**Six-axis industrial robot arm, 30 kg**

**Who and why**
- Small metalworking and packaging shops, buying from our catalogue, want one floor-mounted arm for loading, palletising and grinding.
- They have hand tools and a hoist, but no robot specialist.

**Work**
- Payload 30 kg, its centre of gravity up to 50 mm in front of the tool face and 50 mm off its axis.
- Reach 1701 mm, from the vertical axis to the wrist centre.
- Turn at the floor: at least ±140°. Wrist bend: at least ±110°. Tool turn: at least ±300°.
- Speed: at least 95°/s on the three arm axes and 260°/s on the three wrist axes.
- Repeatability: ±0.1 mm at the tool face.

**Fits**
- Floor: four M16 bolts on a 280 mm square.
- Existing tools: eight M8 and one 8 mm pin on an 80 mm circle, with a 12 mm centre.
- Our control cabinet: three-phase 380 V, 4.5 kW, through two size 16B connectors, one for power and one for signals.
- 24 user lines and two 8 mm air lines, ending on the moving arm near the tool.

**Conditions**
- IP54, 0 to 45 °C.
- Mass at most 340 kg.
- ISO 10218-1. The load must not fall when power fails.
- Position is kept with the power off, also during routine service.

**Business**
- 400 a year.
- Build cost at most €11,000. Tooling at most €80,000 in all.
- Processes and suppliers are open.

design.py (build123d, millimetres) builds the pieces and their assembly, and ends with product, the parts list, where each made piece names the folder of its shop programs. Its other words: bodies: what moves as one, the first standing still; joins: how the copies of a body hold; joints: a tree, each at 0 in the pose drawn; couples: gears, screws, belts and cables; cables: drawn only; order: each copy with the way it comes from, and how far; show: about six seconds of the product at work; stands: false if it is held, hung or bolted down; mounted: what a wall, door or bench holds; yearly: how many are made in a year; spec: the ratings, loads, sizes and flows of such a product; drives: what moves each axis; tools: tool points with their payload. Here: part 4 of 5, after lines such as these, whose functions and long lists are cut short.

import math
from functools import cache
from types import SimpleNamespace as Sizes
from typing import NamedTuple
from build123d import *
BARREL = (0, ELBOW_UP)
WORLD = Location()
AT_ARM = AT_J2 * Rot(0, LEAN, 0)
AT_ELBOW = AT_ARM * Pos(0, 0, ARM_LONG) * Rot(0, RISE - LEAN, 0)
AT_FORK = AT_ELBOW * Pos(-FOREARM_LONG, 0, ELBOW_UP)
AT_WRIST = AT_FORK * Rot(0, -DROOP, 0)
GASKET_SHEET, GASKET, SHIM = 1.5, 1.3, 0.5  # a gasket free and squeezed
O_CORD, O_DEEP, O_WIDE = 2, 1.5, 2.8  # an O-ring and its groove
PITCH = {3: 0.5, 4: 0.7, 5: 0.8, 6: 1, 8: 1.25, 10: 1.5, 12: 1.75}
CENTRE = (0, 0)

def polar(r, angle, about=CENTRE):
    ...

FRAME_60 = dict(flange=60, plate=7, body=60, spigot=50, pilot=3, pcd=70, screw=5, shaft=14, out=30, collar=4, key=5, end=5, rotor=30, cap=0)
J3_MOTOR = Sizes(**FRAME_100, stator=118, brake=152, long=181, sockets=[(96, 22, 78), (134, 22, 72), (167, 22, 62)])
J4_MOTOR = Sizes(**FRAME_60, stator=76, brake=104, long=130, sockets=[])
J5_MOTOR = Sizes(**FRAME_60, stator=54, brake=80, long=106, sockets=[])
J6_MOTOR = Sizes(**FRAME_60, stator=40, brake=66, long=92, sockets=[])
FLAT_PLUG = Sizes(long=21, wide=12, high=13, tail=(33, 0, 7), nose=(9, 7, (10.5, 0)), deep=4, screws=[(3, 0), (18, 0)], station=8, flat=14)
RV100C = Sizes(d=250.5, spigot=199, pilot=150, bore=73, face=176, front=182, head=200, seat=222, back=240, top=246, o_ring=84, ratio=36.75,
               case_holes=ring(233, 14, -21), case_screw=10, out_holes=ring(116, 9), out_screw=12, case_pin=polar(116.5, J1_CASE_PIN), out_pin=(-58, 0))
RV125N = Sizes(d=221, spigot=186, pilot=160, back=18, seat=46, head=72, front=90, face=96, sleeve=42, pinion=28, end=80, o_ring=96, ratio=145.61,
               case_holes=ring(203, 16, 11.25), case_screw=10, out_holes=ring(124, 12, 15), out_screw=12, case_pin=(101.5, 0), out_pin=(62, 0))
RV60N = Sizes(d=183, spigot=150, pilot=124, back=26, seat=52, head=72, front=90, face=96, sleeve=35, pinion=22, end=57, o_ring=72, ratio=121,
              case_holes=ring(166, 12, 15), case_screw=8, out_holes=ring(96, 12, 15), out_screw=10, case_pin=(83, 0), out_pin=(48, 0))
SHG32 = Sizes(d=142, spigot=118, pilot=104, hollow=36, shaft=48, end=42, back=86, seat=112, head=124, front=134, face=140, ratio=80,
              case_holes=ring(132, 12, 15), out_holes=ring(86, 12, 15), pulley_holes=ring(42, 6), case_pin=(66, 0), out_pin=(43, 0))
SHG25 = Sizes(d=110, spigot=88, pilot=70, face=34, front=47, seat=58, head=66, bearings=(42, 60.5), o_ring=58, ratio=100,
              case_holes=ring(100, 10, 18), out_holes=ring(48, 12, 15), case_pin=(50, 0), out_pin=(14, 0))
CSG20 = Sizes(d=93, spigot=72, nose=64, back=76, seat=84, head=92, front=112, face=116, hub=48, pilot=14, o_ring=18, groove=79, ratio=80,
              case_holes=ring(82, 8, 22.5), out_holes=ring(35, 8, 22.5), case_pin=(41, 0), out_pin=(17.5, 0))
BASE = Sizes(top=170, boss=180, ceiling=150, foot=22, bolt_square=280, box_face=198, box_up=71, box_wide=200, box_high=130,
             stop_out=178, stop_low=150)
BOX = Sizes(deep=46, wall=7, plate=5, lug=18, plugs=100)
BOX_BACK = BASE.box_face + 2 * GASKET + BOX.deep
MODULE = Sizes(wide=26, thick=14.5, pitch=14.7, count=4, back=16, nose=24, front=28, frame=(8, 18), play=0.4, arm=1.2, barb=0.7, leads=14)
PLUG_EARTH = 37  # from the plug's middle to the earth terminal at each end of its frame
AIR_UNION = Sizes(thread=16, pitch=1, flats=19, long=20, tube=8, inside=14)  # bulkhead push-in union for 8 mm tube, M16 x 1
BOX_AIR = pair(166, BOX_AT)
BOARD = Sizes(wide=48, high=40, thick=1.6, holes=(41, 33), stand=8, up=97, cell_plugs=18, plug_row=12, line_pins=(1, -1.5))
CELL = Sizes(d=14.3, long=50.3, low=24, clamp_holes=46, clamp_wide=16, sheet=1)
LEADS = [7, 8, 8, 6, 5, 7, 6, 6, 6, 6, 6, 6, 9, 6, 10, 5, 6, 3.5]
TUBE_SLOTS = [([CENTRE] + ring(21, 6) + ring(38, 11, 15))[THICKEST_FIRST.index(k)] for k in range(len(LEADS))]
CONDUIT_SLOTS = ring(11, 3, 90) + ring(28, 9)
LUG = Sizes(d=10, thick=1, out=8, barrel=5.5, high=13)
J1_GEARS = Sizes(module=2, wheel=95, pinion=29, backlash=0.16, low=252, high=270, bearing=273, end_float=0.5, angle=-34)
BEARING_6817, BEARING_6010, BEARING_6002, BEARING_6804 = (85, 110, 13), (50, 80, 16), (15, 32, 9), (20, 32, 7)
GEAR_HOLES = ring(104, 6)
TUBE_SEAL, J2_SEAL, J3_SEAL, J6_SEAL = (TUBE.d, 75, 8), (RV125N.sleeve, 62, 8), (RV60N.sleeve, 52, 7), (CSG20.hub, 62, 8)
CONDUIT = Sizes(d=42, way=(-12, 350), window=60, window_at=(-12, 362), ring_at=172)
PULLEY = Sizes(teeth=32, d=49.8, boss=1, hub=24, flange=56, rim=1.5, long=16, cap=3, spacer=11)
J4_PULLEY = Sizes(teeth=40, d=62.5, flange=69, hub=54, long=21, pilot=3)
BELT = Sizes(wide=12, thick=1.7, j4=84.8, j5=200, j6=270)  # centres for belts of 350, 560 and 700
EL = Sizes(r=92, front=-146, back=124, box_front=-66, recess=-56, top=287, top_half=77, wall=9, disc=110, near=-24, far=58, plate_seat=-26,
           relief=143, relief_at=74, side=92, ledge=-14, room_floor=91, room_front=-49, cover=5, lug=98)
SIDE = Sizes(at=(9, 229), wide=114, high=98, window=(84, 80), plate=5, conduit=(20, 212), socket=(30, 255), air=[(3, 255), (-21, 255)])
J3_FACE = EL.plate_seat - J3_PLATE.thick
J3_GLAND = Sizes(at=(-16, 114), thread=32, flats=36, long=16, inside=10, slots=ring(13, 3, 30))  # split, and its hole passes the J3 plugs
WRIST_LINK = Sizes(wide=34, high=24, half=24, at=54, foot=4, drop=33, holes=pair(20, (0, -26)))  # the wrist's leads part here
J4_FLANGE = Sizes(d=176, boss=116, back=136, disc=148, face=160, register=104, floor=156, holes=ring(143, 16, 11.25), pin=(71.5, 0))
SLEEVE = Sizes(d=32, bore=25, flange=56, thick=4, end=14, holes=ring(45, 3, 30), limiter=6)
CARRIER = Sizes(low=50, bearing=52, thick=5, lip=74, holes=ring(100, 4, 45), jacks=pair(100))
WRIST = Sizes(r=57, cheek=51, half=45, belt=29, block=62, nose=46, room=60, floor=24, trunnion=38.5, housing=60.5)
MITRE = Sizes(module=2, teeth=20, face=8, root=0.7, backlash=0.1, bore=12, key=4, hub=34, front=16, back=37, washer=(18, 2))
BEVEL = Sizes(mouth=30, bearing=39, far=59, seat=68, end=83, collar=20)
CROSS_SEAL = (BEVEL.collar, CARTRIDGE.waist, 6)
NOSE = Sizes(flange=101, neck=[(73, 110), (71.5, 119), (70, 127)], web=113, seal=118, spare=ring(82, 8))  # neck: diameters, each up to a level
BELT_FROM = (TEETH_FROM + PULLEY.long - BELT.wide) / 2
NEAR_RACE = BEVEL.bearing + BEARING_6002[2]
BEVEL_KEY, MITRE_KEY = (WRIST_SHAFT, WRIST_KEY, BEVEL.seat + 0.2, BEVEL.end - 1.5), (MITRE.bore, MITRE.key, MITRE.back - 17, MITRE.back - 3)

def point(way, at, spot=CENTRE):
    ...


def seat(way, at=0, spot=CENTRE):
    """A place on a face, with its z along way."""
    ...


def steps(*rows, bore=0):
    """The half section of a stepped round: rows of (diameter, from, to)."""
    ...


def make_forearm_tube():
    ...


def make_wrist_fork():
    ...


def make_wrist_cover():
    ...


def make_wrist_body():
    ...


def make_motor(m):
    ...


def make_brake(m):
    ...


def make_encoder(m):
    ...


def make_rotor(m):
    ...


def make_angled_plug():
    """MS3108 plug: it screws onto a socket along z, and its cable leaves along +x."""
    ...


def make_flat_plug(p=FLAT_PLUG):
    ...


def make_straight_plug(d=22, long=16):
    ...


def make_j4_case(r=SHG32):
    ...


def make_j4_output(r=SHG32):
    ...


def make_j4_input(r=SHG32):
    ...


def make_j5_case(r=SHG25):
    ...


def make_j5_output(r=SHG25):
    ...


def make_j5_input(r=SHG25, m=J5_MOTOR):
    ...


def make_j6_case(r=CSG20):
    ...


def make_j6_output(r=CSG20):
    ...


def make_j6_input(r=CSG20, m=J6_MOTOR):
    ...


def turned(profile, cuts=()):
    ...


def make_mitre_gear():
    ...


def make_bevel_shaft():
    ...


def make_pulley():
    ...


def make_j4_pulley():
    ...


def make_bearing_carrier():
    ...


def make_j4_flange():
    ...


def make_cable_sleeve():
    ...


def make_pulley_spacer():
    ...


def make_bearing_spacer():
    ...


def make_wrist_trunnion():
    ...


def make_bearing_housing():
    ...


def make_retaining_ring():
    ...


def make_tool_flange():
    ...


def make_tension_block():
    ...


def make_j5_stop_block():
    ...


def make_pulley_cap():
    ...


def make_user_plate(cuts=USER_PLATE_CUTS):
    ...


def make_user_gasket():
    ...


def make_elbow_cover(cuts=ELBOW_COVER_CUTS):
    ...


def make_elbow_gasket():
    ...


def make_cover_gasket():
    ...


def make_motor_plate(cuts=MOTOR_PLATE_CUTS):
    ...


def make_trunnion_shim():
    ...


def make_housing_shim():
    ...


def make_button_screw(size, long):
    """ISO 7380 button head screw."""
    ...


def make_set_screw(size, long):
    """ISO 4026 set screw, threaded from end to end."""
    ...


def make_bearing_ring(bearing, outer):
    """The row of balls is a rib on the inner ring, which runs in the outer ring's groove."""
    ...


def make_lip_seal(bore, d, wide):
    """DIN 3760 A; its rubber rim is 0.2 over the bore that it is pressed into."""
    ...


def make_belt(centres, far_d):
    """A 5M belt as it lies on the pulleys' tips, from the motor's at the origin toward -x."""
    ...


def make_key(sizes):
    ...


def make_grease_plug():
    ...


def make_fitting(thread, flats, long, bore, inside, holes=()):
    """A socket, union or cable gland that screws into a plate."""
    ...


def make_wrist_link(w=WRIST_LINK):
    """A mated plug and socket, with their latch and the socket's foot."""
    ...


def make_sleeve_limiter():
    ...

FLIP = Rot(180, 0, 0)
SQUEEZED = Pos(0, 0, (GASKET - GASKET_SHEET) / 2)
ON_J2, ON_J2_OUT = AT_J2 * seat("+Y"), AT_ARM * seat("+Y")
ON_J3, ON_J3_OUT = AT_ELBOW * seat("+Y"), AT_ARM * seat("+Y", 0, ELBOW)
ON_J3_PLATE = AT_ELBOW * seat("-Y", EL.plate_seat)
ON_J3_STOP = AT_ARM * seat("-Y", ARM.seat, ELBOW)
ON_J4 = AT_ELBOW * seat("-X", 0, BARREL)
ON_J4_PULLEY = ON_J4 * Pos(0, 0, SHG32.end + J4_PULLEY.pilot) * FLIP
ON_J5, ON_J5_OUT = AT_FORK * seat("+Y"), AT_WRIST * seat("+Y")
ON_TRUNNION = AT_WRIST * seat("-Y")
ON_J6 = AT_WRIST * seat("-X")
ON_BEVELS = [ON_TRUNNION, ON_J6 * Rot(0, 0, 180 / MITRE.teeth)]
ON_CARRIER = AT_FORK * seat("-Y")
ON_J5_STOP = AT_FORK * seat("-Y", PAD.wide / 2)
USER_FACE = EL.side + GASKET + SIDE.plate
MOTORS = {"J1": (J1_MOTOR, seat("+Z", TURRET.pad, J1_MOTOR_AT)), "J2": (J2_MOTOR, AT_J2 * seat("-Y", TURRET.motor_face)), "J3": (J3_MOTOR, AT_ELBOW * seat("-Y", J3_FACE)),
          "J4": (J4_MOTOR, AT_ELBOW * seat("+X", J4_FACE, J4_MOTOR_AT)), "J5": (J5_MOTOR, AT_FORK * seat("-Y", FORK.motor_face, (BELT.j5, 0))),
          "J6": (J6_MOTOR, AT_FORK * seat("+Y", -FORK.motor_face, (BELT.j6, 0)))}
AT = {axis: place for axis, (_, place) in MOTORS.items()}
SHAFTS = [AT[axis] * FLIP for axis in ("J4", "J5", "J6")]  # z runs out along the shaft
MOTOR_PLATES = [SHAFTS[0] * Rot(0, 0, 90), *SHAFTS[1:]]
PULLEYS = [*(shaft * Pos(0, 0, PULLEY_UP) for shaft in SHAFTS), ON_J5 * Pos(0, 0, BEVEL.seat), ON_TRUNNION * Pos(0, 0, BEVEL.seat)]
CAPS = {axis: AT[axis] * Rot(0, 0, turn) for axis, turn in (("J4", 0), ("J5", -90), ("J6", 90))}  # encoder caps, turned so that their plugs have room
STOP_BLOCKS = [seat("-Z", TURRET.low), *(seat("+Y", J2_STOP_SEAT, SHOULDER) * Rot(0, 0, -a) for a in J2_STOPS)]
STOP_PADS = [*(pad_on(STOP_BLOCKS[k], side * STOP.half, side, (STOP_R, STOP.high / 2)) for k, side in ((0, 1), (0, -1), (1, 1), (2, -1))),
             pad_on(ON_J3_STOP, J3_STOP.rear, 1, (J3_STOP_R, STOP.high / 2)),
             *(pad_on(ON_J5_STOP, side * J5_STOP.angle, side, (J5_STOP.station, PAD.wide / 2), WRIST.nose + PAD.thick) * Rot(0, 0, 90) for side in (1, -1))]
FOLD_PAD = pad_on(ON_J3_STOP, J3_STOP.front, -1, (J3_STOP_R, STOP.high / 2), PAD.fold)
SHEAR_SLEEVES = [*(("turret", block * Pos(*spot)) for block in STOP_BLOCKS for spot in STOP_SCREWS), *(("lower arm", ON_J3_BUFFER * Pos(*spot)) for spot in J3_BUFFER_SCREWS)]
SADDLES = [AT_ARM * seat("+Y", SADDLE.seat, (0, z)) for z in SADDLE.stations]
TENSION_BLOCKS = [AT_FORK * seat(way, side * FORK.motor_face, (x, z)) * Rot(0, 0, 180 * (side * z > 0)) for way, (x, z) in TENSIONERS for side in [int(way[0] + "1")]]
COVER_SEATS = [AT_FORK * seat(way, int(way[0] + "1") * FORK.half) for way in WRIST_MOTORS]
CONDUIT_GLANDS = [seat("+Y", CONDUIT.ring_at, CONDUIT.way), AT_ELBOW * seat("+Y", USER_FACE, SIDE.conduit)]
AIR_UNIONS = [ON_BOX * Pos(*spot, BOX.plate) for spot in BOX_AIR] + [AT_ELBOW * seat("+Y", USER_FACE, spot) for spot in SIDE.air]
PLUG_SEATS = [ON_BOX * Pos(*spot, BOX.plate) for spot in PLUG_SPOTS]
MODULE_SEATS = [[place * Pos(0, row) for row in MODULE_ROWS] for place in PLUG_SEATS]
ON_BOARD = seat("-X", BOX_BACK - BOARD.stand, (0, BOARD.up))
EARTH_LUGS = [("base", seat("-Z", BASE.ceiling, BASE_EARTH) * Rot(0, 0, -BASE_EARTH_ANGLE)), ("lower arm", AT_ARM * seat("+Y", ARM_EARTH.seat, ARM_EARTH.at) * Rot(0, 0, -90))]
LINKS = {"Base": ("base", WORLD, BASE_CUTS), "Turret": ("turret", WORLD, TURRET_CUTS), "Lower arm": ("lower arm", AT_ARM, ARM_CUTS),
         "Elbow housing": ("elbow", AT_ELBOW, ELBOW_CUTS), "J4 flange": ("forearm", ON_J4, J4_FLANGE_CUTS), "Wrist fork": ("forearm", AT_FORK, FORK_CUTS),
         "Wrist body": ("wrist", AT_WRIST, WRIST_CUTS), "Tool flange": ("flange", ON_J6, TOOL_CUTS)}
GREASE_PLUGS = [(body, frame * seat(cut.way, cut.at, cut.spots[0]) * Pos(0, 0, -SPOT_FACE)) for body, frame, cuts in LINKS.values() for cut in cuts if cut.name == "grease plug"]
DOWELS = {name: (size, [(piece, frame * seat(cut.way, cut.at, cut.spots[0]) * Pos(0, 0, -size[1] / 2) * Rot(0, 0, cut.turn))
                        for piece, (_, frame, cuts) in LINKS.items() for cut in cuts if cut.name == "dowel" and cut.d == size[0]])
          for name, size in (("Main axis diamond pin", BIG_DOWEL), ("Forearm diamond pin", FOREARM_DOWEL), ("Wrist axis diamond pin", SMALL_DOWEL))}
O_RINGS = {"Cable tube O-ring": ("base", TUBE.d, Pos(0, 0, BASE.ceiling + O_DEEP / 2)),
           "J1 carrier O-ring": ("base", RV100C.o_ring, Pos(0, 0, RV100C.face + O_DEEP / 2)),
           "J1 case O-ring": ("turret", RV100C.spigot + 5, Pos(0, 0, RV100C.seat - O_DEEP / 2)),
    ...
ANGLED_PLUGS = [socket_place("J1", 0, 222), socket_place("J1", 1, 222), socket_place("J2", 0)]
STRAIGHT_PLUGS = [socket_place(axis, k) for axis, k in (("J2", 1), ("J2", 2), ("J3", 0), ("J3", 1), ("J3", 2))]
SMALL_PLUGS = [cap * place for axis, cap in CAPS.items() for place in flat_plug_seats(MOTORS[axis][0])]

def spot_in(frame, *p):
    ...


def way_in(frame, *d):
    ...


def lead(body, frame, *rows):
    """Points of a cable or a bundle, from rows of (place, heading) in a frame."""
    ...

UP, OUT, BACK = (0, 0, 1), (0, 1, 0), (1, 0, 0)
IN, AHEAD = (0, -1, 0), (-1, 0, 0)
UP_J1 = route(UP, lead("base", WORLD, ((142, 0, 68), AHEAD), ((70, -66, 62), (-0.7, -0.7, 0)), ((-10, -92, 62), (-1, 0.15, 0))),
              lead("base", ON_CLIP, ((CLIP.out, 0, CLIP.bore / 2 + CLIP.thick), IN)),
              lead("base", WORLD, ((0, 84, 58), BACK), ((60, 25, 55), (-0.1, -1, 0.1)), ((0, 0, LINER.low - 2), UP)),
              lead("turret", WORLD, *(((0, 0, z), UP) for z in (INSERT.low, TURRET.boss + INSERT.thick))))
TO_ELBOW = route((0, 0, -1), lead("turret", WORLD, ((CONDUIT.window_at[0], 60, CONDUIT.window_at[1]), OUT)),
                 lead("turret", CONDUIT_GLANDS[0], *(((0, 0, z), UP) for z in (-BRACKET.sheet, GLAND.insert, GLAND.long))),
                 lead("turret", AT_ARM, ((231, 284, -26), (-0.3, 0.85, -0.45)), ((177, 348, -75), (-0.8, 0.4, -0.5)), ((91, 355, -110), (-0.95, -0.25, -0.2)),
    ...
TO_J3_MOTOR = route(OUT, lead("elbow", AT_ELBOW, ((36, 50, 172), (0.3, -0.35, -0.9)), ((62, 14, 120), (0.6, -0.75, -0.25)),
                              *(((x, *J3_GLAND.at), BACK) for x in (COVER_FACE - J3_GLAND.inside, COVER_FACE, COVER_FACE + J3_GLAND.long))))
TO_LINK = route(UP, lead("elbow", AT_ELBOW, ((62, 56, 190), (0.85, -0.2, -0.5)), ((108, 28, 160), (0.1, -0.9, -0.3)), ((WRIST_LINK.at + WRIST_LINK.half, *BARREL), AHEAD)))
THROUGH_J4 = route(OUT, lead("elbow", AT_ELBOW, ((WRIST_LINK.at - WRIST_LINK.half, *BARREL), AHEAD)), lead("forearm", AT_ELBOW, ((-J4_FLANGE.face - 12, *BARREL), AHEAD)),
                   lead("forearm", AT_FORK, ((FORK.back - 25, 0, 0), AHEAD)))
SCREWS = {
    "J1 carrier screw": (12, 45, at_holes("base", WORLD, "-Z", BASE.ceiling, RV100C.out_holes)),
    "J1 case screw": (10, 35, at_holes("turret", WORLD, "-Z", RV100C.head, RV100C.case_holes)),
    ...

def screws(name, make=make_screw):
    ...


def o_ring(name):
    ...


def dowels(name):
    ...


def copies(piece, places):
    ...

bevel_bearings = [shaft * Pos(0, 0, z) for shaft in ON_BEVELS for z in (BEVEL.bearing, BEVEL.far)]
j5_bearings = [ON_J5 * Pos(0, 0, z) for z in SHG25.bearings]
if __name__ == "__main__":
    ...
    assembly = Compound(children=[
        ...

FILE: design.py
        AT["J3"] * make_encoder(J3_MOTOR),  # J3 encoder-1
        AT["J3"] * make_rotor(J3_MOTOR),  # J3 rotor-1
        AT_ELBOW * seat("+X", EL.back) * SQUEEZED * make_elbow_gasket(),  # Elbow gasket-1
        AT_ELBOW * seat("+X", EL.back + GASKET) * make_elbow_cover(),  # Elbow cover-1
        TO_J3_MOTOR[-2][1].location * make_fitting(J3_GLAND.thread, J3_GLAND.flats, J3_GLAND.long, 24, J3_GLAND.inside, list(zip(LEADS[3:], J3_GLAND.slots))),  # Cable gland-1
        AT_ELBOW * seat("+X", WRIST_LINK.at, BARREL) * make_wrist_link(),  # Wrist connector-1
        AT_ELBOW * seat("-Y", EL.side + GASKET) * SQUEEZED * make_user_gasket(),  # User plate gasket-1
        AT_ELBOW * seat("-Y", USER_FACE) * make_user_plate(),  # User plate-1
        AT_ELBOW * seat("+Y", USER_FACE, SIDE.socket) * make_fitting(20, 24, 18, 17, 14),  # User socket-1
        *copies(make_fitting(AIR_UNION.thread, AIR_UNION.flats, AIR_UNION.long, AIR_UNION.tube, AIR_UNION.inside), AIR_UNIONS),  # Air union
        ON_J4 * make_j4_case(),  # J4 reducer case-1
        ON_J4 * make_j4_output(),  # J4 reducer output-1
        ON_J4 * make_j4_input(),  # J4 reducer input-1
        ON_J4_PULLEY * make_j4_pulley(),  # J4 pulley-1
        AT["J4"] * make_motor(J4_MOTOR),  # J4 motor-1
        AT["J4"] * make_brake(J4_MOTOR),  # J4 brake-1
        CAPS["J4"] * make_encoder(J4_MOTOR),  # J4 encoder-1
        AT["J4"] * make_rotor(J4_MOTOR),  # J4 rotor-1
        PULLEYS[0] * Pos(0, 0, BELT_FROM) * Rot(0, 0, -90) * make_belt(BELT.j4, J4_PULLEY.d),  # J4 belt-1
        ON_J4 * make_j4_flange(),  # J4 flange-1
        ON_J4 * make_cable_sleeve(),  # Cable sleeve-1
        *copies(make_sleeve_limiter(), [ON_J4 * Pos(*spot, J4_FLANGE.floor) for spot in SLEEVE.holes]),  # Sleeve limiter
        ON_J4 * make_forearm_tube(),  # Forearm tube-1
        AT_FORK * make_wrist_fork(),  # Wrist fork-1
        *copies(make_cover_gasket(), [place * SQUEEZED for place in COVER_SEATS]),  # Cover gasket
        *copies(make_wrist_cover(), [place * Pos(0, 0, GASKET) for place in COVER_SEATS]),  # Wrist cover
        AT["J5"] * make_motor(J5_MOTOR),  # J5 motor-1
        AT["J5"] * make_brake(J5_MOTOR),  # J5 brake-1
        CAPS["J5"] * make_encoder(J5_MOTOR),  # J5 encoder-1
        AT["J5"] * make_rotor(J5_MOTOR),  # J5 rotor-1
        AT["J6"] * make_motor(J6_MOTOR),  # J6 motor-1
        AT["J6"] * make_brake(J6_MOTOR),  # J6 brake-1
        CAPS["J6"] * make_encoder(J6_MOTOR),  # J6 encoder-1
        AT["J6"] * make_rotor(J6_MOTOR),  # J6 rotor-1
        *copies(make_motor_plate(), MOTOR_PLATES),  # Motor plate
        *copies(make_pulley_spacer(), [shaft * Pos(0, 0, FRAME_60["collar"]) for shaft in SHAFTS]),  # Pulley spacer
        *copies(make_pulley(), PULLEYS),  # Pulley
        *copies(make_pulley_cap(), [place * Pos(0, 0, PULLEY.long) for place in PULLEYS]),  # Pulley cap
        PULLEYS[1] * Pos(0, 0, BELT_FROM) * make_belt(BELT.j5, PULLEY.d),  # J5 belt-1
        PULLEYS[2] * Pos(0, 0, BELT_FROM) * make_belt(BELT.j6, PULLEY.d),  # J6 belt-1
        *copies(make_tension_block(), TENSION_BLOCKS),  # Tension block
        ON_J5_STOP * make_j5_stop_block(),  # J5 stop block-1

        ON_J5 * make_j5_case(),  # J5 reducer case-1
        ON_J5_OUT * make_j5_output(),  # J5 reducer output-1
        ON_J5 * make_j5_input(),  # J5 reducer input-1
        *copies(make_bearing_ring(BEARING_6804, False), j5_bearings),  # J5 input bearing inner ring
        *copies(make_bearing_ring(BEARING_6804, True), j5_bearings),  # J5 input bearing outer ring
        AT_WRIST * make_wrist_body(),  # Wrist body-1
        ON_TRUNNION * Pos(0, 0, WRIST.trunnion) * make_trunnion_shim(),  # Trunnion shim-1
        ON_TRUNNION * make_wrist_trunnion(),  # Wrist trunnion-1
        ON_TRUNNION * Pos(0, 0, (NEAR_RACE + BEVEL.far + CROSS_SEAL[2]) / 2) * FLIP * make_lip_seal(*CROSS_SEAL),  # Cross shaft seal-1
        ON_CARRIER * make_bearing_carrier(),  # Bearing carrier-1
        ON_TRUNNION * Pos(0, 0, CARRIER.bearing) * make_bearing_ring(BEARING_6010, False),  # Support bearing inner ring-1
        ON_TRUNNION * Pos(0, 0, CARRIER.bearing) * make_bearing_ring(BEARING_6010, True),  # Support bearing outer ring-1
        ON_J6 * Pos(0, 0, WRIST.housing) * make_housing_shim(),  # Housing shim-1
        ON_J6 * make_bearing_housing(),  # Bearing housing-1
        *copies(make_bevel_shaft(), ON_BEVELS),  # Bevel shaft
        *copies(make_key(BEVEL_KEY), ON_BEVELS),  # Key
        *copies(make_mitre_gear(), ON_BEVELS),  # Mitre gear
        *copies(make_key(MITRE_KEY), ON_BEVELS),  # Mitre gear key
        *copies(turned(steps((MITRE.washer[0], MITRE.front - MITRE.washer[1], MITRE.front), bore=4.3)), ON_BEVELS),  # Mitre gear washer
        *copies(make_bearing_spacer(), ON_BEVELS),  # Bearing spacer
        *copies(make_bearing_ring(BEARING_6002, False), bevel_bearings),  # Bevel bearing inner ring
        *copies(make_bearing_ring(BEARING_6002, True), bevel_bearings),  # Bevel bearing outer ring
        ON_J6 * make_j6_case(),  # J6 reducer case-1
        ON_J6 * make_j6_output(),  # J6 reducer output-1
        ON_BEVELS[1] * make_j6_input(),  # J6 reducer input-1
        ON_J6 * make_retaining_ring(),  # Retaining ring-1
        ON_J6 * Pos(0, 0, NOSE.seal + J6_SEAL[2]) * FLIP * make_lip_seal(*J6_SEAL),  # J6 seal-1
        ON_J6 * make_tool_flange(),  # Tool flange-1
        *copies(make_angled_plug(), ANGLED_PLUGS),  # Angled motor plug
        *copies(make_straight_plug(), STRAIGHT_PLUGS),  # Straight motor plug
        *copies(make_flat_plug(), SMALL_PLUGS),  # Small motor plug
        *copies(make_grease_plug(), [place for _, place in GREASE_PLUGS]),  # Grease plug
        *dowels("Main axis diamond pin"),  # Main axis diamond pin
        *dowels("Forearm diamond pin"),  # Forearm diamond pin
        *dowels("Wrist axis diamond pin"),  # Wrist axis diamond pin
        o_ring("Cable tube O-ring"),  # Cable tube O-ring-1
        o_ring("J1 carrier O-ring"),  # J1 carrier O-ring-1
        o_ring("J1 case O-ring"),  # J1 case O-ring-1
        o_ring("J1 motor O-ring"),  # J1 motor O-ring-1
        o_ring("J2 motor O-ring"),  # J2 motor O-ring-1
        o_ring("J2 case O-ring"),  # J2 case O-ring-1
        o_ring("J2 carrier O-ring"),  # J2 carrier O-ring-1
        o_ring("J3 case O-ring"),  # J3 case O-ring-1
        o_ring("J3 plate O-ring"),  # J3 plate O-ring-1
        o_ring("J3 carrier O-ring"),  # J3 carrier O-ring-1
        o_ring("J5 output O-ring"),  # J5 output O-ring-1
        o_ring("Trunnion O-ring"),  # Trunnion O-ring-1
        o_ring("J6 case O-ring"),  # J6 case O-ring-1
        o_ring("J6 output O-ring"),  # J6 output O-ring-1
        *screws("J1 carrier screw"),  # J1 carrier screw
        *screws("J1 case screw"),  # J1 case screw
        *screws("Cable tube screw"),  # Cable tube screw
        *screws("Harness clip screw"),  # Harness clip screw
        *screws("Floor cover screw", make_button_screw),  # Floor cover screw
        *screws("Hand hole screw", make_button_screw),  # Hand hole screw
        *screws("Centre gear screw"),  # Centre gear screw
        *screws("Thread-locked pinion screw"),  # Thread-locked pinion screw
        *screws("J1 motor screw"),  # J1 motor screw
        *screws("Junction box screw"),  # Junction box screw
        *screws("Box retaining screw"),  # Box retaining screw
        *screws("Plug housing screw"),  # Plug housing screw
        *screws("Board screw"),  # Board screw
        *screws("Cell clamp screw"),  # Cell clamp screw
        *screws("Earth screw"),  # Earth screw
        *screws("Stop screw"),  # Stop screw
        *screws("Thread-locked bracket screw"),  # Thread-locked bracket screw
        *screws("Turret gland screw"),  # Turret gland screw
        *screws("J2 case screw"),  # J2 case screw
        *screws("J2 motor screw"),  # J2 motor screw
        *screws("J2 input screw"),  # J2 input screw
        *screws("J2 hub screw"),  # J2 hub screw
        *screws("J3 hub screw"),  # J3 hub screw
        *screws("J3 stop screw"),  # J3 stop screw
        *screws("Saddle screw"),  # Saddle screw
        *screws("J3 case screw"),  # J3 case screw
        *screws("J3 plate screw"),  # J3 plate screw
        *screws("J3 motor screw"),  # J3 motor screw
        *screws("J3 input screw"),  # J3 input screw
        *screws("J4 case screw"),  # J4 case screw
        *screws("J4 pulley screw"),  # J4 pulley screw
        *screws("J4 motor screw"),  # J4 motor screw
        *screws("J4 plate screw"),  # J4 plate screw
        *screws("J4 draw screw"),  # J4 draw screw
        *screws("Wrist connector screw"),  # Wrist connector screw
        *screws("Elbow cover screw"),  # Elbow cover screw
        *screws("User plate screw", make_button_screw),  # User plate screw
        *screws("Elbow gland screw"),  # Elbow gland screw
        *screws("J4 flange screw"),  # J4 flange screw
        *screws("Sleeve screw"),  # Sleeve screw
        *screws("Forearm tube screw"),  # Forearm tube screw
        *screws("Fork screw"),  # Fork screw
        *screws("J5 case screw"),  # J5 case screw
        *screws("J5 output screw"),  # J5 output screw
        *screws("J5 stop screw"),  # J5 stop screw
        *screws("Bearing carrier screw"),  # Bearing carrier screw
        *screws("J5 motor screw"),  # J5 motor screw
        *screws("J6 motor screw"),  # J6 motor screw
        *screws("J5 plate screw"),  # J5 plate screw
        *screws("J6 plate screw"),  # J6 plate screw
        *screws("Tension block screw"),  # Tension block screw
        *screws("Tension screw", make_set_screw),  # Tension screw
        *screws("Thread-locked pulley screw", make_button_screw),  # Thread-locked pulley screw
        *screws("Trunnion screw"),  # Trunnion screw
        *screws("Thread-locked mitre gear screw", make_button_screw),  # Thread-locked mitre gear screw
        *screws("Bearing housing screw"),  # Bearing housing screw
        *screws("J6 input screw"),  # J6 input screw
        *screws("Retaining ring screw"),  # Retaining ring screw
        *screws("Tool flange screw"),  # Tool flange screw
        *screws("Wrist cover screw"),  # Wrist cover screw
    ])


# ================================================================ The product
def each(name, *numbers):
    """Copies of a piece: those numbered, or all of a set of screws."""
    return [f"{name}-{n}" for n in numbers or range(1, len(SCREWS[name][2]) + 1)]


def one(*names):
    return [f"{name}-1" for name in names]


def made(name, material, finish):
    return {name: {"folder": name.lower().replace(" ", "_"), "material": material, "finish": finish}}


def bought(name, sold_as, finish, material, grams, threads=()):
    return {name: {"bought": sold_as, "finish": finish, "material": material, "grams": grams, **({"threads": list(threads)} if threads else {})}}


def thread(male, d, start, end, spots=(CENTRE,), pitch=0, way="+Z"):
    return [{"male": male, "d": d, "pitch": pitch or PITCH[d], "from": list(point(way, start, s)), "to": list(point(way, end, s))} for s in spots]


WHITE, BLUE, BLACK, YELLOW_ZINC = "#f0f0f0 paint", "#2f62b5 paint", "#232323 paint", "#b89a55 zinc steel"
# the foundry delivers the A356 castings solution-treated and aged, T6
IRON, A356, WROUGHT, C45, GEAR_STEEL, NBR = "ductile iron", "aluminium A356", "aluminium 6061-T6", "steel C45", "case-hardening steel 16MnCr5", "rubber NBR"


def servo(axis, rating, brake, grams):
    """The four parts of one bought servo motor."""
    m, name = MOTORS[axis][0], f"AC servo motor {rating}, with 24 V brake {brake} N m and 17-bit absolute encoder"

    def sockets_of(start, end):
        return [t for z, d, high in m.sockets if start < z < end for t in thread(True, d, -high, -high + 10, [(0, z)], 1, "+Y")]
    plug_screws = [(side * x, m.brake + FLAT_PLUG.station) for side in (1, -1) for x, _ in FLAT_PLUG.screws]
    flat_sockets = [] if m.cap else thread(False, 2, -FLAT_PLUG.flat, FLAT_PLUG.deep + 1 - FLAT_PLUG.flat, plug_screws, 0.4, "+Y")
    return {**bought(f"{axis} motor", name, BLACK, "steel", round(0.6 * grams), sockets_of(0, m.stator)),
            **bought(f"{axis} rotor", name, "steel", "steel", round(0.22 * grams), thread(False, m.end, -m.out, -m.out + 3 * m.end)),
            **bought(f"{axis} brake", name, BLACK, "steel", round(0.14 * grams), sockets_of(m.stator, m.brake)),
            **bought(f"{axis} encoder", name, BLACK, "aluminium", round(0.04 * grams), sockets_of(m.brake, m.long) + flat_sockets)}


def reducer(axis, name, output, grams, out_threads, in_threads=(), case="steel"):
    return {**bought(f"{axis} reducer case", name, case, "steel", grams[0]), **bought(f"{axis} reducer {output}", name, "steel", "steel", grams[1], out_threads),
            **bought(f"{axis} reducer input", name, "steel", "steel", grams[2], in_threads)}


def bearing(name, sold_as, grams):
    return {**bought(f"{name} inner ring", sold_as, "steel", "steel", 0.4 * grams), **bought(f"{name} outer ring", sold_as, "steel", "steel", 0.6 * grams)}


def lip_seal(name, size):
    return bought(name, "rotary shaft lip seal FKM {} x {} x {}".format(*size), "black rubber", "rubber FKM", round(size[1] / 3))


SCREW_STANDARDS = {"Thread-locked pulley screw": 7380, "User plate screw": 7380, "Floor cover screw": 7380, "Hand hole screw": 7380, "Thread-locked mitre gear screw": 7380, "Tension screw": 4026}
J5_UNIT = "strain wave reducer SHG-25-100 with crossed roller bearing and an input shaft in two sealed bearings"
PLUG_MODULES = ["Power plug module", "Signal plug module"]
PU, AMBER = "TPU", "#c9a227 plastic"
PIECES = {
    **made("Base", IRON, WHITE), **made("Turret", IRON, WHITE), **made("Lower arm", IRON, WHITE), **made("Elbow housing", A356, WHITE),
    **made("Forearm tube", A356, "#c9cacc paint"), **made("Wrist fork", A356, WHITE), **made("Wrist cover", A356, BLUE), **made("Wrist body", A356, WHITE),
    **made("Junction box", A356, WHITE), **made("Connector plate", "mild steel S235", WHITE), **made("Box gasket", NBR, "black rubber"),
    **made("Battery board", "FR4", "green plastic"), **made("Cell clamp", "steel DC01", "zinc steel"), **made("Cell pad", "foam", "black foam"),
    **made("Cable tube", C45, "blackened steel"), **made("Centre gear", GEAR_STEEL, "steel"), **made("J1 pinion", GEAR_STEEL, "steel"),
    **made("Stop block", C45, YELLOW_ZINC), **made("Stop pad", PU, AMBER), **made("Conduit bracket", "mild steel S235", WHITE),
    **made("Conduit saddle", "steel DC01", "zinc steel"), **made("J3 buffer", C45, "blackened steel"), **made("J3 stop block", C45, "zinc steel"),
    **made("J3 motor plate", WROUGHT, "aluminium"), **made("Elbow gasket", NBR, "black rubber"), **made("Elbow cover", "aluminium 5052-H32", WHITE),
    **made("User plate gasket", NBR, "black rubber"), **made("User plate", "mild steel S235", WHITE), **made("J4 pulley", WROUGHT, "aluminium"),
    **made("J4 flange", WROUGHT, WHITE), **made("Cable sleeve", "acetal (POM)", "white plastic"), **made("Cover gasket", NBR, "black rubber"),
    **made("Motor plate", "mild steel S235", "zinc steel"), **made("Pulley spacer", C45, "blackened steel"), **made("Pulley", WROUGHT, "aluminium"),
    **made("Pulley cap", "stainless steel 304", "stainless steel"), **made("Tension block", C45, "zinc steel"), **made("Trunnion shim", "brass C260", "brass"),
    **made("Wrist trunnion", C45, "blackened steel"), **made("Housing shim", "brass C260", "brass"), **made("Bearing housing", C45, "blackened steel"),
    **made("Bevel shaft", C45, "steel"), **made("Bearing spacer", C45, "blackened steel"), **made("Retaining ring", C45, WHITE),
    **made("Tool flange", C45, "blackened steel"), **made("Bearing carrier", C45, "blackened steel"), **made("Tube liner", "acetal (POM)", "white plastic"),
    **made("Fold pad", PU, AMBER), **made("J5 stop block", WROUGHT, "aluminium"), **made("Floor cover", "steel DC01", "zinc steel"), **made("Floor gasket", NBR, "black rubber"),
    **made("Hand hole cover", "steel DC01", WHITE), **made("Hand hole gasket", NBR, "black rubber"),
    # the J1 motor's shaft stands in the grease room, so this motor comes with its maker's lip seal in the flange
    **servo("J1", "1.3 kW 8.3 N m, 3000 rpm top, lip seal on its shaft", 12, 9000), **servo("J2", "1.8 kW 11.5 N m, 3000 rpm top", 20, 15000),
    **servo("J3", "1 kW 4.8 N m, 4000 rpm top", 8, 5500), **servo("J4", "600 W 1.9 N m, 5000 rpm top", 2, 2200),
    **servo("J5", "400 W 1.27 N m, 5000 rpm top", 1.3, 1700), **servo("J6", "200 W 0.64 N m, 5000 rpm top", 1.3, 1300),
    **reducer("J1", "hollow cycloidal reducer RV-100C, 36.75:1", "carrier", (8000, 10700, 800), thread(False, 12, RV100C.face, RV100C.face + 24, RV100C.out_holes),
              thread(False, 5, J1_GEARS.low, RV100C.top + 1, GEAR_HOLES)),
    **reducer("J2", "cycloidal reducer RV-125N, 145.61:1", "carrier", (4500, 9400, 500), thread(False, 12, RV125N.face, RV125N.face - 24, RV125N.out_holes)),
    **reducer("J3", "cycloidal reducer RV-60N, 121:1", "carrier", (3000, 5900, 400), thread(False, 10, RV60N.face, RV60N.face - 20, RV60N.out_holes)),
    **reducer("J4", "hollow strain wave reducer SHG-32-80 with crossed roller bearing", "output", (1500, 1100, 500),
              thread(False, 6, SHG32.face, SHG32.face - 14, SHG32.out_holes), thread(False, 3, SHG32.end, SHG32.end + 10, SHG32.pulley_holes)),
    **reducer("J5", J5_UNIT, "output", (800, 650, 300),
              thread(False, 5, SHG25.face, SHG25.face + 10, SHG25.out_holes), thread(False, 5, BEVEL.end, BEVEL.end - 15)),
    **reducer("J6", "strain wave reducer CSG-20-80 with crossed roller bearing", "output", (500, 340, 140),
              thread(False, 5, CSG20.face, CSG20.face - 12, CSG20.out_holes), case=WHITE),
    **bearing("Gear bearing", "ball bearing 6817 C3, 85 x 110 x 13", 270), **bearing("Support bearing", "ball bearing 6010-2RS, 50 x 80 x 16", 260),
    **bearing("Bevel bearing", "ball bearing 6002-2RS, 15 x 32 x 9", 30), **bearing("J5 input bearing", J5_UNIT, 18),
    **bought("Mitre gear", "mitre gear, module 2, 20 ground Zerol teeth, hardened, bore 12 with keyway", "steel", "steel", 135),
    **bought("Mitre gear key", "parallel key DIN 6885 A 4 x 4 x 14", "steel", "steel", 1.7),
    **bought("Mitre gear washer", "hardened shaft end washer 4.3 x 18 x 2", "steel", "steel", 4),
    **lip_seal("Cross shaft seal", CROSS_SEAL),
    **lip_seal("Cable tube seal", TUBE_SEAL), **lip_seal("J2 input seal", J2_SEAL), **lip_seal("J3 input seal", J3_SEAL), **lip_seal("J6 seal", J6_SEAL),
    **bought("J4 belt", "toothed belt HTD 350-5M-12", "black rubber", "rubber CR", 17), **bought("J5 belt", "toothed belt HTD 560-5M-12", "black rubber", "rubber CR", 27),
    **bought("J6 belt", "toothed belt HTD 700-5M-12", "black rubber", "rubber CR", 34),
    **bought("Key", "parallel key DIN 6885 A 5 x 5", "steel", "steel", 2), **bought("Pinion washer", "hardened shaft end washer 6.4 x 30 x 3", "steel", "steel", 16),
    **bought("Lifting eye", "lifting eye bolt DIN 580 M12", "zinc steel", "steel", 180, thread(True, 12, 0, -20.5)),
    **bought("Grease plug", "screw plug DIN 908 M10x1 with sealing ring", "zinc steel", "steel", 7, thread(True, 10, 0, -8, pitch=1)),
    # the two kinds of module differ in their contacts, so a hood mates only with its own housing; the contacts aren't drawn
    **bought("Power plug module", "latching crimp module for a heavy connector, 8 poles, 400 V 16 A, keyed", "grey plastic", "PC", 16),
    **bought("Signal plug module", "latching crimp module for a heavy connector, 25 poles, 50 V 4 A, keyed", "grey plastic", "PC", 16),
    **bought("Plug housing", "heavy connector size 16B, 500 V 16 A, housing and hood", "#d0d0d0 paint", "aluminium", 260),
    **bought("Plug hood", "heavy connector size 16B, 500 V 16 A, housing and hood", "#8a8a8a paint", "aluminium", 300),
    **bought("Angled motor plug", "angled circular plug MS3108, 500 V 23 A, keyed", BLACK, "aluminium", 130, thread(False, 22, 0, -10, pitch=1)),
    **bought("Straight motor plug", "straight circular plug MS3106, 500 V 13 A, keyed", BLACK, "aluminium", 30, thread(False, 22, 0, -7.3, pitch=1)),
    **bought("Small motor plug", "flat servo motor plug with two captive M2 screws, 400 V 7 A, keyed", "black plastic", "PA6", 6,
             thread(True, 2, 0, -FLAT_PLUG.deep, FLAT_PLUG.screws, 0.4)),
    **bought("Wrist connector", "hybrid connector with a mounting foot, latching, 12 poles for 630 V 9 A and 12 for signals, keyed", "black plastic", "PA6", 45),
    **bought("Conduit gland", "flange fitting for corrugated conduit 42", "black plastic", "PA6", 50),
    **bought("Conduit insert", "slit multi-hole sealing insert for a conduit fitting", "black rubber", NBR, 12),
    **bought("Cable gland", "split cable gland M32 x 1.5 with a three-hole insert", "black plastic", "PA6", 25, thread(True, J3_GLAND.thread, 0, -J3_GLAND.inside, pitch=1.5)),
    **bought("User socket", "circular socket M20, 24 poles, 60 V 2 A", "nickel", "brass", 45, thread(True, 20, 0, -14, pitch=1)),
    **bought("Air union", "bulkhead push-in union for 8 mm tube", "nickel", "brass", 30, thread(True, AIR_UNION.thread, 0, -AIR_UNION.inside, pitch=AIR_UNION.pitch)),
    **bought("Encoder cell", "primary cell ER14505, 3.6 V 2.4 Ah, with leads and plug", "purple plastic", "steel", 19),
    **bought("Board spacer", "nylon spacer 6 x 3.2 x 8", "white plastic", "PA6", 0.2),
    **bought("Harness insert", "slit multi-hole sealing insert for a cable gland", "black rubber", NBR, 42),
    **bought("Earth lug", "angled crimp ring lug M5, 2.5 mm2", "tin", "copper", 2),
    **bought("Harness clip", "rubber-lined clip DIN 3016, 44 x 20", "zinc steel", "steel", 40),
    **bought("Shear sleeve", "heavy slotted spring pin ISO 8752, 16 x 14", "blackened steel", "steel", 12),
    **bought("Sleeve limiter", "steel compression limiter M4", "zinc steel", "steel", 0.4),
    **{name: {"bought": f"diamond dowel pin {d} x {long}, shank r6, head g6, hardened and ground", "finish": "steel", "material": "steel", "grams": round(0.005 * d * d * long, 1)}
       for name, ((d, long), _) in DOWELS.items()},
    **{name: {"bought": f"ORING {bore}x{O_CORD}", "material": NBR} for name, (_, bore, _) in O_RINGS.items()},
    **{name: {"bought": f"ISO{SCREW_STANDARDS.get(name, 4762)} M{size}x{long}"} for name, (size, long, _) in SCREWS.items()},
}


def motor(axis):
    return one(f"{axis} motor", f"{axis} brake", f"{axis} encoder")


def belt_wheel(n):
    return [f"{name}-{n}" for name in ("Pulley", "Pulley cap")]


def bevel_set(n):
    return [f"{name}-{n}" for name in ("Bevel shaft", "Key", "Bearing spacer", "Mitre gear", "Mitre gear key", "Mitre gear washer")] + each("Bevel bearing inner ring", 2 * n - 1, 2 * n)


BODIES = {
    "base": one("Base", "J1 reducer carrier") + each("Gear bearing outer ring", 1),
    "turret": one("Turret", "J1 reducer case", "Cable tube seal", "Harness insert", "Lifting eye", "Conduit bracket", "Conduit gland", "Conduit insert", "J2 reducer case", "J2 input seal")
    + motor("J1") + motor("J2") + each("Gear bearing outer ring", 2) + each("Stop block", 1, 2, 3) + each("Stop pad", 1, 2, 3, 4) + each("Angled motor plug", 1, 2, 3)
    + each("Straight motor plug", 1, 2),
    "centre gear": one("Centre gear", "J1 reducer input") + each("Gear bearing inner ring", 1, 2),
    "J1 rotor": one("J1 rotor", "J1 pinion", "Pinion washer"),
    "J2 rotor": one("J2 rotor", "J2 reducer input"),
    "lower arm": one("Lower arm", "J2 reducer carrier", "J3 reducer carrier", "J3 buffer", "Fold pad", "J3 stop block") + each("Conduit saddle", 1, 2) + each("Stop pad", 5),
    "elbow": one("Elbow housing", "J3 reducer case", "J3 motor plate", "J3 input seal", "Elbow gasket", "Elbow cover", "User plate gasket", "User plate", "User socket",
                 "J4 reducer case", "J4 belt", "Motor plate", "Cable gland", "Wrist connector") + motor("J3") + motor("J4") + each("Conduit gland", 2) + each("Conduit insert", 2)
    + each("Air union", 3, 4) + each("Straight motor plug", 3, 4, 5) + each("Small motor plug", 1, 2),
    "J3 rotor": one("J3 rotor", "J3 reducer input"),
    "J4 rotor": one("J4 rotor", "Pulley spacer") + belt_wheel(1),
    "J4 input": one("J4 reducer input", "J4 pulley"),
    "forearm": one("Forearm tube", "J4 reducer output", "J4 flange", "Cable sleeve", "Wrist fork", "J5 belt", "J6 belt", "J5 reducer case", "Bearing carrier",
                   "Support bearing outer ring", "J5 stop block")
    + motor("J5") + motor("J6") + each("Cover gasket", 1, 2) + each("Wrist cover", 1, 2) + each("Tension block", 1, 2, 3, 4) + each("Motor plate", 2, 3)
    + each("Small motor plug", 3, 4, 5, 6) + each("Sleeve limiter", 1, 2, 3) + each("Stop pad", 6, 7) + each("J5 input bearing outer ring", 2),
    "J5 rotor": one("J5 rotor") + each("Pulley spacer", 2) + belt_wheel(2),
    "J6 rotor": one("J6 rotor") + each("Pulley spacer", 3) + belt_wheel(3),
    "J5 input": one("J5 reducer input") + belt_wheel(4) + each("J5 input bearing inner ring", 1, 2),
    "wrist": one("Wrist body", "J5 reducer output", "Trunnion shim", "Wrist trunnion", "Support bearing inner ring", "Housing shim", "Bearing housing", "J6 reducer case",
                 "Retaining ring", "J6 seal", "Cross shaft seal", "J5 input bearing outer ring") + each("Bevel bearing outer ring", 1, 2, 3, 4),
    "J6 cross shaft": bevel_set(1) + belt_wheel(5),
    "J6 input": bevel_set(2) + one("J6 reducer input"),
    "flange": one("Tool flange", "J6 reducer output"),
}
for piece, placed in (("Grease plug", GREASE_PLUGS), ("Earth lug", EARTH_LUGS), ("Shear sleeve", SHEAR_SLEEVES), *((name, row[2]) for name, row in SCREWS.items()),
                      *((name, [row[::2]]) for name, row in O_RINGS.items()), *((name, [LINKS[link][:2] for link, _ in row[1]]) for name, row in DOWELS.items())):
    for number, (owner, _) in enumerate(placed, 1):
        BODIES[owner].append(f"{piece}-{number}")


def hinge(name, on, moves, frame, travel=None):
    return {"name": name, "type": "hinge", "on": on, "moves": moves, "at": spot_in(frame, 0, 0, 0), "axis": way_in(frame), **({"range": travel} if travel else {})}


def geared(follows, drive, ratio, *between, **more):
    return {"follows": follows, "drive": drive, "ratio": ratio, "between": list(between), **more}


def belted(axis, drive, driven, wheel):
    return {"follows": f"{axis} rotor", "drive": drive, "between": [driven, wheel], "belt": f"{axis} belt-1"}


def servo_drive(axis, rated, peak, speed, **more):
    return {"joint": axis, "by": one(f"{axis} motor", f"{axis} rotor"), "rated": rated, "peak": peak, "speed": speed, "brake": True, **more}


# ---------------------------------------------------------------- Harness
def strand(sections, slot=CENTRE):
    """One cable's points along a shared way, at its place in the bundle."""
    return [[body, [round(v, 2) for v in plane.from_local_coords(slot)], [round(v, 4) for v in plane.z_dir]] for body, plane in sections]


def into_plug(body, place, tail, way=(0, 0, -1)):
    return lead(body, place, (tail, way))


WRIST_SLOTS = [(u, v) for u in (-3.5, 3.5) for v in (3.5, -3.5)]


def from_plug(k, plug):
    """The way from a module of a base plug into the bundle."""
    row, side = divmod(PLUG_LEADS[plug].index(k), 2)
    return into_plug("base", MODULE_SEATS[plug][row], ((side - 0.5) * MODULE.leads, 0, -MODULE.back))


def from_frame(side):
    """The way from an earth terminal of the power plug."""
    return into_plug("base", PLUG_SEATS[POWER], (0, side * PLUG_EARTH, -MODULE.back))


def up_tube(k):
    return strand(UP_J1, TUBE_SLOTS[k])


def cable(d, finish, *parts):
    return {"d": d, "finish": finish, "through": [p for part in parts for p in part]}


POWER, SIGNAL = 0, 1
PLUG_LEADS = {POWER: [14, 15, 12, 5, 4, 6, 8, 10], SIGNAL: [13, 16, 3, 7, 9, 11, 0]}  # two to a module; the user's 24 lines have the last one to themselves, and the battery board's pair goes into the third
EARTH_SIDE = 270  # its place round the conduit
ANGLED_TAIL = (78, 0, 55)


def turret_cable(k, plug, rows, end):
    return cable(LEADS[k], "black rubber", from_plug(k, plug), up_tube(k), lead("turret", WORLD, *rows), end)


def arm_cable(k, start, *rest, finish="black rubber"):
    return cable(LEADS[k], finish, from_plug(k, start) if start in (POWER, SIGNAL) else start, up_tube(k), strand(TO_ELBOW, CONDUIT_SLOTS[k]), *rest)


def j3_cable(k, plug, n):
    (y, z), socket = J3_GLAND.at, J3_FACE - J3_MOTOR.sockets[2 - n][0]
    rows = [((180, y - 28 + 12 * n, z - 40), (-0.1, -0.3, -1)), ((92, socket + 50, -72), (-0.6, -0.5, -0.7)), ((30, socket, -122), AHEAD)]
    return arm_cable(k, plug, strand(TO_J3_MOTOR, J3_GLAND.slots[n]), lead("elbow", AT_ELBOW, *rows), into_plug("elbow", STRAIGHT_PLUGS[4 - n], (0, 0, 16)))


def j4_cable(k, plug, n):
    rows = [[((52, 58, 212), BACK), ((82, 56, 214), BACK)], [((44, 40, 194), (0.4, -0.9, -0.2)), ((60, -34, 192), (0.1, -1, 0.1)), ((84, -58, 208), (1, 0, 0.4))]][n]
    return arm_cable(k, plug, lead("elbow", AT_ELBOW, *rows), into_plug("elbow", SMALL_PLUGS[n], FLAT_PLUG.tail, AHEAD))


def wrist_cables(k, plug, n):
    """From the base to the wrist connector, and from there through J4 and round the motors."""
    z = 53 if n % 2 else -53
    rows = [((311, -20, z), AHEAD), ((BELT.j5, -35, z), AHEAD)] if n < 2 else [((311, 21, z), AHEAD)]
    return [arm_cable(k, plug, strand(TO_LINK, WRIST_SLOTS[n])),
            cable(LEADS[k], "black rubber", strand(THROUGH_J4, WRIST_SLOTS[n]), lead("forearm", AT_FORK, *rows), into_plug("forearm", SMALL_PLUGS[2 + n], FLAT_PLUG.tail, AHEAD))]


def to_user_plate(spot, depth):
    x, z = spot
    return lead("elbow", AT_ELBOW, (((x + SIDE.conduit[0]) / 2, 55, (z + SIDE.conduit[1]) / 2), (x - SIDE.conduit[0], 0, z - SIDE.conduit[1])), ((x, USER_FACE - depth, z), (0, 1, 0)))


def air_tube(k, n):
    y, z = BOX_AIR[n]
    start = lead("base", WORLD, ((BOX_BACK + BOX.plate - AIR_UNION.inside, y, z), (-1, 0, 0)), ((BASE.box_face, 0.68 * y, z - 26), (-1, -y / 130, 0)))
    return arm_cable(k, start, to_user_plate(SIDE.air[n], AIR_UNION.inside), finish="blue plastic")


def earth_wire(n, *parts):
    return cable(LEADS[-1], "#9ab82e plastic", *parts, into_plug(*EARTH_LUGS[n], (LUG.out, 0, LUG.high)))


def board_lead(finish, start, way, end):
    return cable(1.6, finish, lead("base", WORLD, (start, way)), lead("base", ON_BOARD, ((*end, BOARD.thick + 7), (0, 0, -1))))


# Rails, all from the cabinet through the two plugs on the junction box:
#   motor power: six drivers on a 540 V link from 3 x 380 V, 4.5 kW, fused and guarded against overload in the cabinet; power plug, 16 A a contact
#     J1 driver -> 4 x 1.5 mm2 + brake pair, 13 A peak     J2 driver -> 4 x 2.5 mm2, 20 A peak on two contacts a phase, and a brake cable
#     J3 driver -> 4 x 1 mm2, 10 A peak, and a brake cable  J4, J5, J6 drivers -> 4 x 0.5 mm2 + brake pair, 6, 4 and 2 A peak
#   protective earth: from the power plug's frame in every motor cable, and by 2.5 mm2 wires to the base and the lower arm, which carry no motor
#   brakes: 24 V, 3.5 A in all, one output of each driver, J4 to J6 on one return; the stop circuit in the cabinet cuts the link and this rail, and the springs close the brakes
#   encoders: 5 V, 0.1 A each, and RS-485 to their drivers, with the motors' thermistors; signal plug, one screened cable an axis
#   encoder backup: 3.6 V, 0.3 mA, from two cells through the battery board's diodes and fuse to the signal plug, where it joins the six encoder cables
#   the J5 and J6 leads part at the wrist connector in the elbow, so that the forearm or the J4 belt comes off alone; all leads are rated for 360 degrees of twist a metre
#   user: 24 lines from the signal plug and two 8 mm air tubes from the junction box to the elbow's user plate
CABLES = [
    cable(CONDUIT.d, "black plastic", strand(TO_ELBOW[2:-1])),
    turret_cable(12, POWER, [((-12, -46, 352), (0, -1, 0)), ((2, -150, 326), (0.2, -1, -0.25))], into_plug("turret", ANGLED_PLUGS[0], ANGLED_TAIL, AHEAD)),
    turret_cable(13, SIGNAL, [((-10, -46, 374), (0, -1, 0.3)), ((10, -160, 408), (0.2, -1, 0.1))], into_plug("turret", ANGLED_PLUGS[1], ANGLED_TAIL, AHEAD)),
    turret_cable(14, POWER, [((-30, -46, 352), (-0.2, -1, 0)), ((-62, -160, 322), (-0.6, -0.8, 0))], into_plug("turret", ANGLED_PLUGS[2], ANGLED_TAIL, AHEAD)),
    turret_cable(15, POWER, [((-36, -46, 366), (-0.3, -1, 0)), ((-110, -190, 352), (-0.6, -0.8, 0)), ((-192, -256, 346), (-1, -0.1, 0))], into_plug("turret", STRAIGHT_PLUGS[0], (0, 0, 16))),
    turret_cable(16, SIGNAL, [((-24, -46, 376), (-0.3, -1, 0)), ((-108, -204, 362), (-0.5, -0.8, 0)), ((-192, -296, 354), (-1, -0.2, 0))], into_plug("turret", STRAIGHT_PLUGS[1], (0, 0, 16))),
    j3_cable(3, SIGNAL, 0), j3_cable(4, POWER, 1), j3_cable(5, POWER, 2), j4_cable(6, POWER, 0), j4_cable(7, SIGNAL, 1),
    *wrist_cables(8, POWER, 0), *wrist_cables(9, SIGNAL, 1), *wrist_cables(10, POWER, 2), *wrist_cables(11, SIGNAL, 3),
    arm_cable(0, SIGNAL, to_user_plate(SIDE.socket, 14)), air_tube(1, 0), air_tube(2, 1),
    earth_wire(0, from_frame(1), lead("base", WORLD, ((140, -44, 104), AHEAD), ((66, -76, 110), (-1, -0.2, 0)), ((32, -50, 104), (0.2, 1, 0)))),
    # the lower arm's earth wire passes beside the bracket and is tied to the outside of the conduit
    earth_wire(1, from_frame(-1), up_tube(17), strand(TO_ELBOW[:1], polar(23, EARTH_SIDE)), strand(TO_ELBOW[1:3], polar(46, EARTH_SIDE)), strand(TO_ELBOW[4:10], polar(23, EARTH_SIDE)),
               lead("lower arm", AT_ARM, ((-29, 166, 104), UP))),
    *(board_lead(finish, (BOX_BACK - 1.5 - CELL.d / 2, side * (CELL.d / 2 + 0.05), z), (-1, 0, max(up, 0)), (side * BOARD.cell_plugs / 2 + up, BOARD.plug_row))
      for side in (-1, 1) for finish, z, up in (("red plastic", CELL.low + CELL.long, 1), ("black plastic", CELL.low, -1))),
    *(board_lead(finish, spot_in(MODULE_SEATS[SIGNAL][2], 0, -pin, -MODULE.back), AHEAD, (pin, -BOARD.plug_row))
      for finish, pin in zip(("red plastic", "black plastic"), BOARD.line_pins)),
]


# ---------------------------------------------------------------- Order of assembly
def put(names, frame=WORLD, way=1, travel=60):
    """Copies come in along a frame's z, from its +z side or (way -1) from the other."""
    return {"put": [names] if isinstance(names, str) else names, "from": way_in(frame, 0, 0, way), "travel": travel}


def screwed(name, *numbers):
    places = SCREWS[name][2]
    return put(each(name, *numbers), places[(numbers or [1])[0] - 1][1], travel=SCREWS[name][1] + 10)


def screwed_between_ribs(name):
    """Screws on the forearm tube come in from the side, a quarter at a time."""
    _, long, places = SCREWS[name]
    for k in range(4):
        out = Vector(way_in(ON_J4, *polar(1, 45 + 90 * k), 0))
        near = [n for n, (_, place) in enumerate(places, 1) if (place.position - ON_J4.position).dot(out) > 55]
        yield {"put": each(name, *near), "path": [list(Vector(way_in(places[0][1])) * (long + 3)), list(out * 90)]}


def group(name, first, *rest):
    return {"group": name, "steps": [{"put": [first] if isinstance(first, str) else first}, *rest]}


def unit(axis, output):
    return one(f"{axis} reducer case", f"{axis} reducer {output}", f"{axis} reducer input")


def rings(name, n):
    return [f"{name} inner ring-{n}", f"{name} outer ring-{n}"]


def pulley_on(n, *before_cap):
    return [put(f"Pulley-{n}", PULLEYS[n - 1]), *before_cap, put(f"Pulley cap-{n}", PULLEYS[n - 1]), screwed("Thread-locked pulley screw", n)]


def belt_motor(axis, n):
    return group(f"{axis} motor", motor(axis) + one(f"{axis} rotor"), put(f"Motor plate-{n}", SHAFTS[n - 1]), screwed(f"{axis} motor screw"),
                 put(f"Pulley spacer-{n}", SHAFTS[n - 1]), *pulley_on(n), put(each("Small motor plug", 2 * n - 1, 2 * n), SMALL_PLUGS[2 * n - 1], travel=20))


def pins(link):
    """The dowels of one piece, tapped in before it meets its mate."""
    return [put(f"{name}-{n}", place, travel=25) for name, (_, placed) in DOWELS.items() for n, (owner, place) in enumerate(placed, 1) if owner == link]


def pinned(link):
    return group(link.lower(), f"{link}-1", *pins(link))

def cartridge(n, housing, *seal):
    shaft = ON_BEVELS[n - 1]
    return [group(f"bevel shaft {n}", f"Bevel shaft-{n}", put(f"Mitre gear key-{n}", shaft * seat("+X"), travel=20), put(f"Mitre gear-{n}", shaft, -1),
                  put(f"Mitre gear washer-{n}", shaft, -1), screwed("Thread-locked mitre gear screw", n)),
            group(f"cartridge {n}", housing, put(rings("Bevel bearing", 2 * n - 1), shaft, -1), *(put(name, shaft) for name in seal), put(f"@bevel shaft {n}", shaft, -1, 80),
                  put(f"Bearing spacer-{n}", shaft), put(rings("Bevel bearing", 2 * n), shaft), put(f"Key-{n}", shaft * seat("+X"), travel=45))]


def padded(name, block, *pads):
    return group(name, block, *(put(f"Stop pad-{k}", STOP_PADS[k - 1], travel=10) for k in pads))


def stop(n, *pads):
    return [padded(f"stop {n}", f"Stop block-{n}", *pads), put(each("Shear sleeve", 2 * n - 1, 2 * n), STOP_BLOCKS[n - 1], travel=30), put(f"@stop {n}", STOP_BLOCKS[n - 1]),
            screwed("Stop screw", 2 * n - 1, 2 * n)]


def tensioner(n):
    return [group(f"tensioner {n}", f"Tension block-{n}", screwed("Tension screw", n)), put(f"@tensioner {n}", TENSION_BLOCKS[n - 1]), screwed("Tension block screw", 2 * n - 1, 2 * n)]


def grease(body):
    """The plugs of one link; the wrist's come in from beside the tool flange."""
    aside = [list(Vector(way_in(ON_J6)) * 150)] * (body == "wrist")
    return [{"put": [f"Grease plug-{n}"], "path": [list(Vector(way_in(place)) * 20), *aside]} for n, (owner, place) in enumerate(GREASE_PLUGS, 1) if owner == body]


def earth(n):
    return [put(f"Earth lug-{n}", EARTH_LUGS[n - 1][1]), screwed("Earth screw", n)]


# The belts are endless: with the motor slid in, each is looped round the motor's pulley, slid over the open end of the driven pulley, and tensioned.
# The arm is built on a stand that is open under the base. The harness is built and tested on a bench, and is drawn in from the elbow down,
# with its slit inserts round it and its modules ahead, one after another; J1's power contacts are clicked into theirs once it has left the conduit.
ORDER = [
    {"put": ["Base-1"]}, *pins("Base"), *grease("base"),
    # both gear bearings are pressed on at the bench, by their inner rings, with the other end of the hub on the anvil
    group("centre gear", "J1 reducer input-1", put(rings("Gear bearing", 1), way=-1), put("Centre gear-1"), screwed("Centre gear screw"), put(rings("Gear bearing", 2))),
    group("J1 gearing", one("J1 reducer case", "J1 reducer carrier"), put("@centre gear"), put("J1 case O-ring-1", travel=90), put("J1 carrier O-ring-1", way=-1)),
    group("turret", "Turret-1", *pins("Turret"), put("Cable tube seal-1", way=-1, travel=130), put("@J1 gearing", way=-1, travel=120), screwed("J1 case screw"), *stop(1, 1, 2)),
    put("@turret"), screwed("J1 carrier screw"), put("Cable tube O-ring-1", way=-1, travel=160), put("Cable tube-1", way=-1, travel=320), screwed("Cable tube screw"),
    put("Tube liner-1", travel=190), put("Harness insert-1"),
    group("J1 motor", motor("J1") + one("J1 rotor"), put("J1 motor O-ring-1", way=-1), put("J1 pinion-1", way=-1), put("Pinion washer-1", way=-1), screwed("Thread-locked pinion screw")),
    put("@J1 motor", travel=100), screwed("J1 motor screw"),
    group("J2 reducer", unit("J2", "carrier"), put("J2 case O-ring-1", ON_J2, -1), put("J2 carrier O-ring-1", ON_J2)),
    put("J2 input seal-1", ON_J2, -1, 80), put("@J2 reducer", ON_J2, travel=110), screwed("J2 case screw"), *grease("turret"),
    put("J2 motor O-ring-1", AT["J2"]), put(motor("J2") + one("J2 rotor"), AT["J2"], travel=120), screwed("J2 motor screw"), screwed("J2 input screw"),
    *stop(2, 3), *stop(3, 4), put("Lifting eye-1"), put("Conduit bracket-1"), screwed("Thread-locked bracket screw"), put("Conduit gland-1", CONDUIT_GLANDS[0]), screwed("Turret gland screw"),
    put("Conduit insert-1", CONDUIT_GLANDS[0]), pinned("Lower arm"), put("@lower arm", ON_J2), screwed("J2 hub screw"),
    group("J3 buffer", "J3 buffer-1", put("Fold pad-1", FOLD_PAD, travel=10)), put(each("Shear sleeve", 7, 8), ON_J3_STOP), put("@J3 buffer", ON_J3_STOP), screwed("Stop screw", 7, 8),
    padded("J3 stop", "J3 stop block-1", 5), put("@J3 stop", ON_J3_STOP), screwed("J3 stop screw"),
    group("J3 reducer", unit("J3", "carrier"), put("J3 case O-ring-1", ON_J3, -1), put("J3 carrier O-ring-1", ON_J3)),
    group("J4 reducer", unit("J4", "output"), put("J4 pulley-1", ON_J4_PULLEY), screwed("J4 pulley screw")), belt_motor("J4", 1),
    group("elbow", "Elbow housing-1", *pins("Elbow housing"), put("@J3 reducer", ON_J3, travel=130), screwed("J3 case screw"), put("J3 plate O-ring-1", ON_J3_PLATE, travel=90),
          put("J3 motor plate-1", ON_J3_PLATE, travel=90), screwed("J3 plate screw"),
          put("J3 input seal-1", ON_J3_PLATE), put(motor("J3") + one("J3 rotor"), AT["J3"], travel=110), screwed("J3 motor screw"), screwed("J3 input screw"), *grease("elbow"),
          put("@J4 reducer", ON_J4, travel=140), screwed("J4 case screw"), put("@J4 motor", AT["J4"], travel=180), {"put": ["J4 belt-1"], "in_place": "wound"},
          screwed("J4 draw screw"), screwed("J4 plate screw")),
    put("@elbow", ON_J3, -1, 100), screwed("J3 hub screw"), *grease("lower arm"), *earth(2),
    pinned("J4 flange"), put("@j4 flange", ON_J4), screwed("J4 flange screw"), put("Cable sleeve-1", ON_J4, travel=160), put(each("Sleeve limiter", 1, 2, 3), ON_J4), screwed("Sleeve screw"),
    put("Forearm tube-1", ON_J4), *screwed_between_ribs("Forearm tube screw"),
    *cartridge(1, "Wrist trunnion-1", "Cross shaft seal-1"), *cartridge(2, "Bearing housing-1"), belt_motor("J5", 2), belt_motor("J6", 3),
    group("trunnion", "@cartridge 1", put("Trunnion shim-1", ON_TRUNNION, -1), put("Trunnion O-ring-1", ON_TRUNNION, -1)),
    padded("J5 stop", "J5 stop block-1", 6, 7), pinned("Wrist body"), pinned("Tool flange"), group("bearing carrier", "Bearing carrier-1", put(rings("Support bearing", 1), ON_CARRIER)),
    group("J5 reducer", unit("J5", "output") + rings("J5 input bearing", 1) + rings("J5 input bearing", 2), put("J5 output O-ring-1", ON_J5, -1)),
    group("J6 reducer", unit("J6", "output"), put("J6 case O-ring-1", ON_J6, -1), put("J6 output O-ring-1", ON_J6)),
    group("wrist", "Wrist fork-1", *pins("Wrist fork"), put("@J5 stop", ON_J4, travel=200), screwed("J5 stop screw"),
          put("@wrist body", ON_J6, travel=150), put("@J5 reducer", ON_J5), screwed("J5 case screw"), screwed("J5 output screw"),
          put("Housing shim-1", ON_J6), put("@cartridge 2", ON_J6, travel=90), screwed("Bearing housing screw"),
          put("@trunnion", ON_TRUNNION, travel=90), screwed("Trunnion screw"),
          put("@bearing carrier", ON_CARRIER), screwed("Bearing carrier screw"),
          put("@J6 reducer", ON_J6), screwed("J6 input screw"), put("Retaining ring-1", ON_J6), screwed("Retaining ring screw"), put("J6 seal-1", ON_J6),
          put("@tool flange", ON_J6), screwed("Tool flange screw"), *grease("wrist"),
          *(step for n, axis in enumerate(("J5", "J6"), 1) for step in (
              put(f"@{axis} motor", SHAFTS[n], travel=150), screwed(f"{axis} plate screw"), *tensioner(2 * n - 1), *tensioner(2 * n),
              *pulley_on(n + 3, {"put": [f"{axis} belt-1"], "in_place": "wound"})))),
    put("@wrist", ON_J4), *screwed_between_ribs("Fork screw"),
    *(step for n in (1, 2) for step in (put(f"Conduit saddle-{n}", SADDLES[n - 1], travel=100), screwed("Saddle screw", 2 * n - 1, 2 * n))),
    *(put(f"Angled motor plug-{n}", place, travel=25) for n, place in enumerate(ANGLED_PLUGS, 1)),
    *(put(f"Straight motor plug-{n}", place, travel=25) for n, place in enumerate(STRAIGHT_PLUGS, 1)),
